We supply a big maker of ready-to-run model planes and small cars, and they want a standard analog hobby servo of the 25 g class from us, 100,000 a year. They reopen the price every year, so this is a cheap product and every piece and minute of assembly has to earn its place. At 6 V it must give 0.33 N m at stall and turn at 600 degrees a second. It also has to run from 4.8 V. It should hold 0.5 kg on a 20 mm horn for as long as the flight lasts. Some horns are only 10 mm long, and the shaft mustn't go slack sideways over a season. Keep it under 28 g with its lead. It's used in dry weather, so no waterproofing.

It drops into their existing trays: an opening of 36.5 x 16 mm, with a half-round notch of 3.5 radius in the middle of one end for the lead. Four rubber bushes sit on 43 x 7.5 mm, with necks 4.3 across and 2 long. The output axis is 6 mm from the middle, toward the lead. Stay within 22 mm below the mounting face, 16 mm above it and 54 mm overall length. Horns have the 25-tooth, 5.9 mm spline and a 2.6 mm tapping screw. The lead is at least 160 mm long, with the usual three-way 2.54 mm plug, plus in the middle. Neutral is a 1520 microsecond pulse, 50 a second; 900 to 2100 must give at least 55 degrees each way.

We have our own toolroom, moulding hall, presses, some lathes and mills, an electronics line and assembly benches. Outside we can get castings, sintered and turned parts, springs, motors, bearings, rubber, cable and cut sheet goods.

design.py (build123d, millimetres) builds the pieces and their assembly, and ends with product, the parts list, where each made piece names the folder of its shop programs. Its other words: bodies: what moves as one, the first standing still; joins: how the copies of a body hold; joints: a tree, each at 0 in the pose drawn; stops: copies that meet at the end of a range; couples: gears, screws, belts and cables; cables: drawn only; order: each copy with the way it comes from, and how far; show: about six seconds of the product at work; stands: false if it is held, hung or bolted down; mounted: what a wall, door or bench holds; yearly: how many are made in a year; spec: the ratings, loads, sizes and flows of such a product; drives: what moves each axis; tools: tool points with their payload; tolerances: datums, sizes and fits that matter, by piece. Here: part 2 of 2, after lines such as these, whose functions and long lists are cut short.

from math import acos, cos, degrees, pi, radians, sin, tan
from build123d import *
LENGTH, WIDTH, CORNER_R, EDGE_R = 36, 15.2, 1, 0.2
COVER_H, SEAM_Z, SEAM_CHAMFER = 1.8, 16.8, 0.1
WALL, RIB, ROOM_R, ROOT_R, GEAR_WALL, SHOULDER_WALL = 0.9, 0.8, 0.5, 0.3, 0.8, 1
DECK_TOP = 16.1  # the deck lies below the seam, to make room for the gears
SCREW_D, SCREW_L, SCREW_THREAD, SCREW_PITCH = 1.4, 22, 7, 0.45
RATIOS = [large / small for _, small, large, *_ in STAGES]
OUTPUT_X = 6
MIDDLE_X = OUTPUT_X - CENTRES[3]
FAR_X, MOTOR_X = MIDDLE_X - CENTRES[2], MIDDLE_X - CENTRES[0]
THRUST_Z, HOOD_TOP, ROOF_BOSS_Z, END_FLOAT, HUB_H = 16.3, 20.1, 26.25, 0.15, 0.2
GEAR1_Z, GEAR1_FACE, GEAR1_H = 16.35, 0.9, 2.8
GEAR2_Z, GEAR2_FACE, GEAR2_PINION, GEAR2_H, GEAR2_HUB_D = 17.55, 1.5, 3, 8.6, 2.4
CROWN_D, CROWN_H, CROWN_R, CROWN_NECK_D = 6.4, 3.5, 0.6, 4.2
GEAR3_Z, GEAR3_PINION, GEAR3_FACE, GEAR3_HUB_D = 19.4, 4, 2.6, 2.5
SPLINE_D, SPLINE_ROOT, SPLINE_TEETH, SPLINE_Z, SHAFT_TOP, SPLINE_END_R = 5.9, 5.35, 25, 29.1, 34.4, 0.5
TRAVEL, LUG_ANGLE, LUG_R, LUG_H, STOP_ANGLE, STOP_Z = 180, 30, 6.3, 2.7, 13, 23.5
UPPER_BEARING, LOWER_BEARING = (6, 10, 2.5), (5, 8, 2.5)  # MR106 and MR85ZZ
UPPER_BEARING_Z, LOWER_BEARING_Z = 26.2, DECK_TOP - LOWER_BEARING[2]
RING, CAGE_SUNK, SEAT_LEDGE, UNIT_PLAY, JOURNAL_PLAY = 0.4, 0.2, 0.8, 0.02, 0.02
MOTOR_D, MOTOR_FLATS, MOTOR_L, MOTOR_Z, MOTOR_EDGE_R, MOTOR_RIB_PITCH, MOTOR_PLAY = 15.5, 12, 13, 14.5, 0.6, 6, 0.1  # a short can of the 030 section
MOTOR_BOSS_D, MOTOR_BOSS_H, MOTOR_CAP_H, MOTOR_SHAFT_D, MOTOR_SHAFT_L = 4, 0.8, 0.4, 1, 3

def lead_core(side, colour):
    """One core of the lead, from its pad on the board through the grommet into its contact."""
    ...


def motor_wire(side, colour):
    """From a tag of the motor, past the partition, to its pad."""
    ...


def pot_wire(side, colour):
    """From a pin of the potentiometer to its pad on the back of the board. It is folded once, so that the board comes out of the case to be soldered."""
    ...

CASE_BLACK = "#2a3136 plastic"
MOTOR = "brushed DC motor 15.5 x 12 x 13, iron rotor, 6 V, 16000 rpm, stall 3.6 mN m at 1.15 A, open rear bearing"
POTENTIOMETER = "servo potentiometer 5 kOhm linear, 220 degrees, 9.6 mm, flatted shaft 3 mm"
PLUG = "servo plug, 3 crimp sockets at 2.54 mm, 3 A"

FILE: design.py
UPPER, LOWER = "ball bearing MR106 6x10x2.5", "ball bearing MR85ZZ 5x8x2.5"
CONTACTS = [f"Plug contact-{k}" for k in (1, 2, 3)]
# The zone of a moulded seat, and the bands of moulded diameters; crush ribs bite at both ends of theirs
SEAT_POSITION, SEAT_BAND, JOURNAL_BAND, PIN_BAND = 0.1, [-0.05, 0.05], [-0.04, 0.04], [-0.03, 0.035]
FROM_ABOVE, FROM_BELOW = {"from": [0, 0, 1], "travel": 25}, {"from": [0, 0, -1], "travel": 25}

product = {
    "name": "Analog hobby servo, 25 g class",
    "yearly": 100000,
    "pieces": {
        "Top case": {"folder": "top_case", "material": "PBT-GF30", "finish": CASE_BLACK},
        "Middle case": {"folder": "middle_case", "material": "PBT-GF30", "finish": CASE_BLACK},
        "Bottom cover": {"folder": "bottom_cover", "material": "PBT-GF30", "finish": CASE_BLACK},
        "Output gear": {"folder": "output_gear", "material": "PA6-GF50", "finish": "black plastic"},
        "Third gear": {"folder": "third_gear", "material": "PA6-GF50", "finish": "black plastic"},
        "Second gear": {"folder": "second_gear", "material": "PA6-GF50", "finish": "black plastic"},
        "First gear": {"folder": "first_gear", "material": "acetal (POM)", "finish": "white plastic"},
        "Grommet": {"folder": "grommet", "material": "TPE", "finish": "black rubber"},
        "Control board": {"folder": "control_board", "material": "FR4", "finish": "green plastic"},
        "Foam pad": {"folder": "foam_pad", "material": "foam", "finish": "dark grey foam"},
        "Label": {"folder": "label", "material": "PET", "finish": "#f2524e plastic"},
        "Case screw": {"bought": "cross pan head thread-forming screw 1.4 x 22", "material": "steel", "finish": "blackened steel", "grams": 0.27,
                       "threads": [{"male": True, "d": SCREW_D, "pitch": -SCREW_PITCH, "from": [0, 0, SCREW_THREAD - SCREW_L], "to": [0, 0, -SCREW_L]}]},
        "Long gear pin": {"bought": "hardened and ground needle roller 1.5 x 13.8, DIN 5402", "material": "bearing steel 100Cr6", "finish": "steel", "grams": 0.19},
        "Short gear pin": {"bought": "hardened and ground needle roller 1.2 x 10", "material": "bearing steel 100Cr6", "finish": "steel", "grams": 0.09},
        "Motor pinion": {"bought": "brass motor pinion, module 0.2, 10 teeth, 20 degrees, profile shift +0.35, tip diameter 2.54, 2 long, press bore for a 1 mm shaft", "material": "brass C360", "finish": "brass", "grams": 0.04},
        "Upper bearing outer ring": {"bought": UPPER, "material": "bearing steel 100Cr6", "finish": "steel", "grams": 0.4},
        "Upper bearing inner ring": {"bought": UPPER, "material": "bearing steel 100Cr6", "finish": "steel", "grams": 0.16},
        "Lower bearing outer ring": {"bought": LOWER, "material": "bearing steel 100Cr6", "finish": "steel", "grams": 0.24},
        "Lower bearing inner ring": {"bought": LOWER, "material": "bearing steel 100Cr6", "finish": "steel", "grams": 0.13},
        "Motor": {"bought": MOTOR, "material": "steel", "finish": "zinc steel", "grams": 9.5},
        "Motor shaft": {"bought": MOTOR, "material": "steel", "finish": "steel", "grams": 0.1},
        "Potentiometer": {"bought": POTENTIOMETER, "material": "PBT-GF30", "finish": "black plastic", "grams": 1},
        "Potentiometer shaft": {"bought": POTENTIOMETER, "material": "acetal (POM)", "finish": "black plastic", "grams": 0.1},
        "Plug": {"bought": PLUG, "material": "PA6", "finish": "black plastic", "grams": 0.2},
        "Plug contact": {"bought": PLUG, "material": "phosphor bronze", "finish": "gold", "grams": 0.07},
    },
    "bodies": {
        "case": ["Middle case-1"],
        "output": ["Output gear-1", "Upper bearing inner ring-1", "Lower bearing inner ring-1", "Potentiometer shaft-1"],
        "third gear": ["Third gear-1"],
        "second gear": ["Second gear-1"],
        "first gear": ["First gear-1"],
        "rotor": ["Motor shaft-1", "Motor pinion-1"],
    },
    "joins": [
        ["Motor pinion-1", "Motor shaft-1", "press"],  # with the shaft's rear end on an anvil pin, and the can free
        ["Long gear pin-1", "Middle case-1", "press"],
        ["Short gear pin-1", "Middle case-1", "press"],
        ["Lower bearing outer ring-1", "Middle case-1", "press"],
        ["Upper bearing outer ring-1", "Top case-1", "press"],
        ["Motor-1", "Middle case-1", "glue"],
        ["Potentiometer-1", "Middle case-1", "snap"],
        ["Foam pad-1", "Control board-1", "glue"],  # self-adhesive
        ["Label-1", "Top case-1", "glue"],  # self-adhesive
    ],
    # The output's range is that between its hard stops; pulses of 0.9 to 2.1 ms command 131 degrees of it.
    "joints": [
        {"name": "output", "type": "hinge", "on": "case", "moves": "output", "at": [OUTPUT_X, 0, UPPER_BEARING_Z], "axis": [0, 0, 1], "range": [-TRAVEL / 2, TRAVEL / 2]},
        {"name": "third gear", "type": "hinge", "on": "case", "moves": "third gear", "at": [MIDDLE_X, 0, GEAR3_Z + GEAR3_PINION], "axis": [0, 0, 1]},
        {"name": "second gear", "type": "hinge", "on": "case", "moves": "second gear", "at": [FAR_X, 0, GEAR2_Z + CROWN_H], "axis": [0, 0, 1]},
        {"name": "first gear", "type": "hinge", "on": "case", "moves": "first gear", "at": [MIDDLE_X, 0, GEAR1_Z + GEAR1_FACE], "axis": [0, 0, 1]},
        {"name": "rotor", "type": "hinge", "on": "case", "moves": "rotor", "at": [MOTOR_X, 0, MOTOR_Z], "axis": [0, 0, 1]},
    ],
    "stops": [{"joint": "output", "at": side * TRAVEL / 2, "between": ["Output gear-1", "Top case-1"]} for side in (-1, 1)],
    "couples": [
        {"follows": "third gear", "drive": "output", "ratio": -RATIOS[3], "between": ["Third gear-1", "Output gear-1"]},
        {"follows": "second gear", "drive": "third gear", "ratio": -RATIOS[2], "between": ["Second gear-1", "Third gear-1"]},
        {"follows": "first gear", "drive": "second gear", "ratio": -RATIOS[1], "between": ["First gear-1", "Second gear-1"]},
        {"follows": "rotor", "drive": "first gear", "ratio": -RATIOS[0], "between": ["Motor pinion-1", "First gear-1"]},
    ],
    # At 6 V, behind bridge and lead, the motor gives 3.4 mN m: x 138.7 x 0.75 is 0.35 N m at stall, and it runs free at 640 degrees a second.
    "drives": [{"joint": "output", "by": ["Motor-1", "Motor shaft-1"], "rated": 0.11, "peak": 0.33, "speed": 600, "brake": False}],
    # The load hangs on the user's horn, 20 from the axis, and asks 0.1 N m; the tool point stands on the spline's end
    "tools": [{"on": "Output gear-1", "at": [OUTPUT_X, 0, SHAFT_TOP], "payload_kg": 0.5}],
    # Rail +6V: 4.8 to 6 V from the receiver, 1.1 A at stall; red and brown cores of the lead (28 AWG) to J1.2 and J1.1.
    # Rail +3V3: from the regulator U3, for the comparators U1, the bridge's logic and the potentiometer.
    # Command pulse, 50 a second: yellow core to J1.3 and on to U1.
    # Motor: bridge U2 (1.8 A) through the red and black wires from the pads M1; red high turns the wiper toward +3V3.
    # Long stall: after 2 s above 0.4 A, U1 chops the bridge to hold 0.4 A, until the motor draws less.
    # Potentiometer: 3.3 V, 0.66 mA, its wiper sets the board's own pulse; three wires from the pads RV1.
    # There is no brake, fan or stop button: the receiver's switch cuts the rail.
    "cables": [lead_core(-1, "#f5c518"), lead_core(0, "#d8281e"), lead_core(1, "#6b3a2a"), motor_wire(-1, "red"), motor_wire(1, "black"),
               pot_wire(-1, "red"), pot_wire(0, "white"), pot_wire(1, "black")],
    # The grommet is threaded onto the crimped lead, and lead and potentiometer wires are soldered to the board, before the board goes in;
    # the pins are pressed to height, and the train is greased. The flat of the potentiometer's shaft puts mid-track between the stops.
    "order": [
        {"put": ["Middle case-1"]},
        {"put": ["Potentiometer-1", "Potentiometer shaft-1"], **FROM_BELOW},
        {"group": "motor", "steps": [{"put": ["Motor-1", "Motor shaft-1"]}, {"put": ["Motor pinion-1"], **FROM_ABOVE}]},
        {"put": ["@motor"], **FROM_BELOW},
        {"put": ["Lower bearing outer ring-1", "Lower bearing inner ring-1"], **FROM_ABOVE},
        {"put": ["First gear-1"], "path": [[1, 0, 0], [0, 0, 20]]},
        {"put": ["Long gear pin-1", "Short gear pin-1"], **FROM_ABOVE},
        {"put": ["Second gear-1"], **FROM_ABOVE},
        {"put": ["Output gear-1"], **FROM_ABOVE},
        {"put": ["Third gear-1"], **FROM_ABOVE},
        {"group": "top", "steps": [{"put": ["Top case-1"]}, {"put": ["Upper bearing outer ring-1", "Upper bearing inner ring-1"], **FROM_BELOW}]},
        {"put": ["@top"], **FROM_ABOVE},
        {"group": "board", "steps": [{"put": ["Control board-1"]}, {"put": ["Foam pad-1"], **FROM_ABOVE}]},
        {"put": ["@board"], **FROM_BELOW},
        {"put": ["Grommet-1"], **FROM_BELOW},
        {"put": ["Plug-1", *CONTACTS], **FROM_ABOVE},
        {"put": ["Bottom cover-1"], **FROM_BELOW},
        {"put": [f"Case screw-{k}" for k in (1, 2, 3, 4)], **FROM_BELOW},
        {"put": ["Label-1"], **FROM_ABOVE},
    ],
    "show": [{"move": {"output": 60}, "seconds": 1}, {"move": {"output": -60}, "seconds": 1.5}, {"move": {"output": 88}, "seconds": 1.2},
             {"move": {"output": -88}, "seconds": 1.5}, {"move": {"output": 0}, "seconds": 0.8}],
    # The long pin's hole is the datum of every centre distance: the motor's seat, the short pin and the bearing seats are placed to it.
    "tolerances": {
        "Top case": {"datums": [[0, (WIDTH - GEAR_WALL) / 2, SEAM_Z], [MIDDLE_X, 0, ROOF_BOSS_Z + WALL]], "features": [
            {"at": [MIDDLE_X, 0, ROOF_BOSS_Z + WALL], "size": PIN_BAND},
            {"at": [FAR_X, 0, ROOF_BOSS_Z + WALL], "size": PIN_BAND, "position": SEAT_POSITION},
            {"at": [OUTPUT_X, 0, ROOF_BOSS_Z + WALL], "size": SEAT_BAND, "position": SEAT_POSITION}]},
        "Middle case": {"datums": [[0, (WIDTH - GEAR_WALL) / 2, SEAM_Z], [MIDDLE_X, 0, THRUST_Z - WALL]], "features": [
            {"at": [MIDDLE_X, 0, THRUST_Z - WALL], "size": PIN_BAND},
            {"at": [FAR_X, 0, HOOD_TOP - WALL], "size": PIN_BAND, "position": SEAT_POSITION},
            {"at": [MOTOR_X, 0, MOTOR_Z + MOTOR_BOSS_H / 2], "size": SEAT_BAND, "position": SEAT_POSITION},
            {"at": [OUTPUT_X, 0, DECK_TOP - WALL], "size": SEAT_BAND, "position": SEAT_POSITION}]},
        "Output gear": {"features": [{"at": [(bearing[0] - JOURNAL_PLAY) / 2, 0, z + bearing[2] / 2], "size": JOURNAL_BAND}
                                     for bearing, z in ((UPPER_BEARING, UPPER_BEARING_Z), (LOWER_BEARING, LOWER_BEARING_Z))]},
        **{gear: {"features": [{"at": [0, 0, z], "size": "H7"}]} for gear, z in (("First gear", GEAR1_FACE), ("Second gear", CROWN_H), ("Third gear", GEAR3_PINION))},
    },
    "stands": False,
    "mounted": ["Top case-1"],
    "spec": {"grams": 25.5, "size": [None, None, SHAFT_TOP], "volts": 6, "watts": 6.5, "loads": [{"joint": "output", "newton_metres": 0.33}]},
}
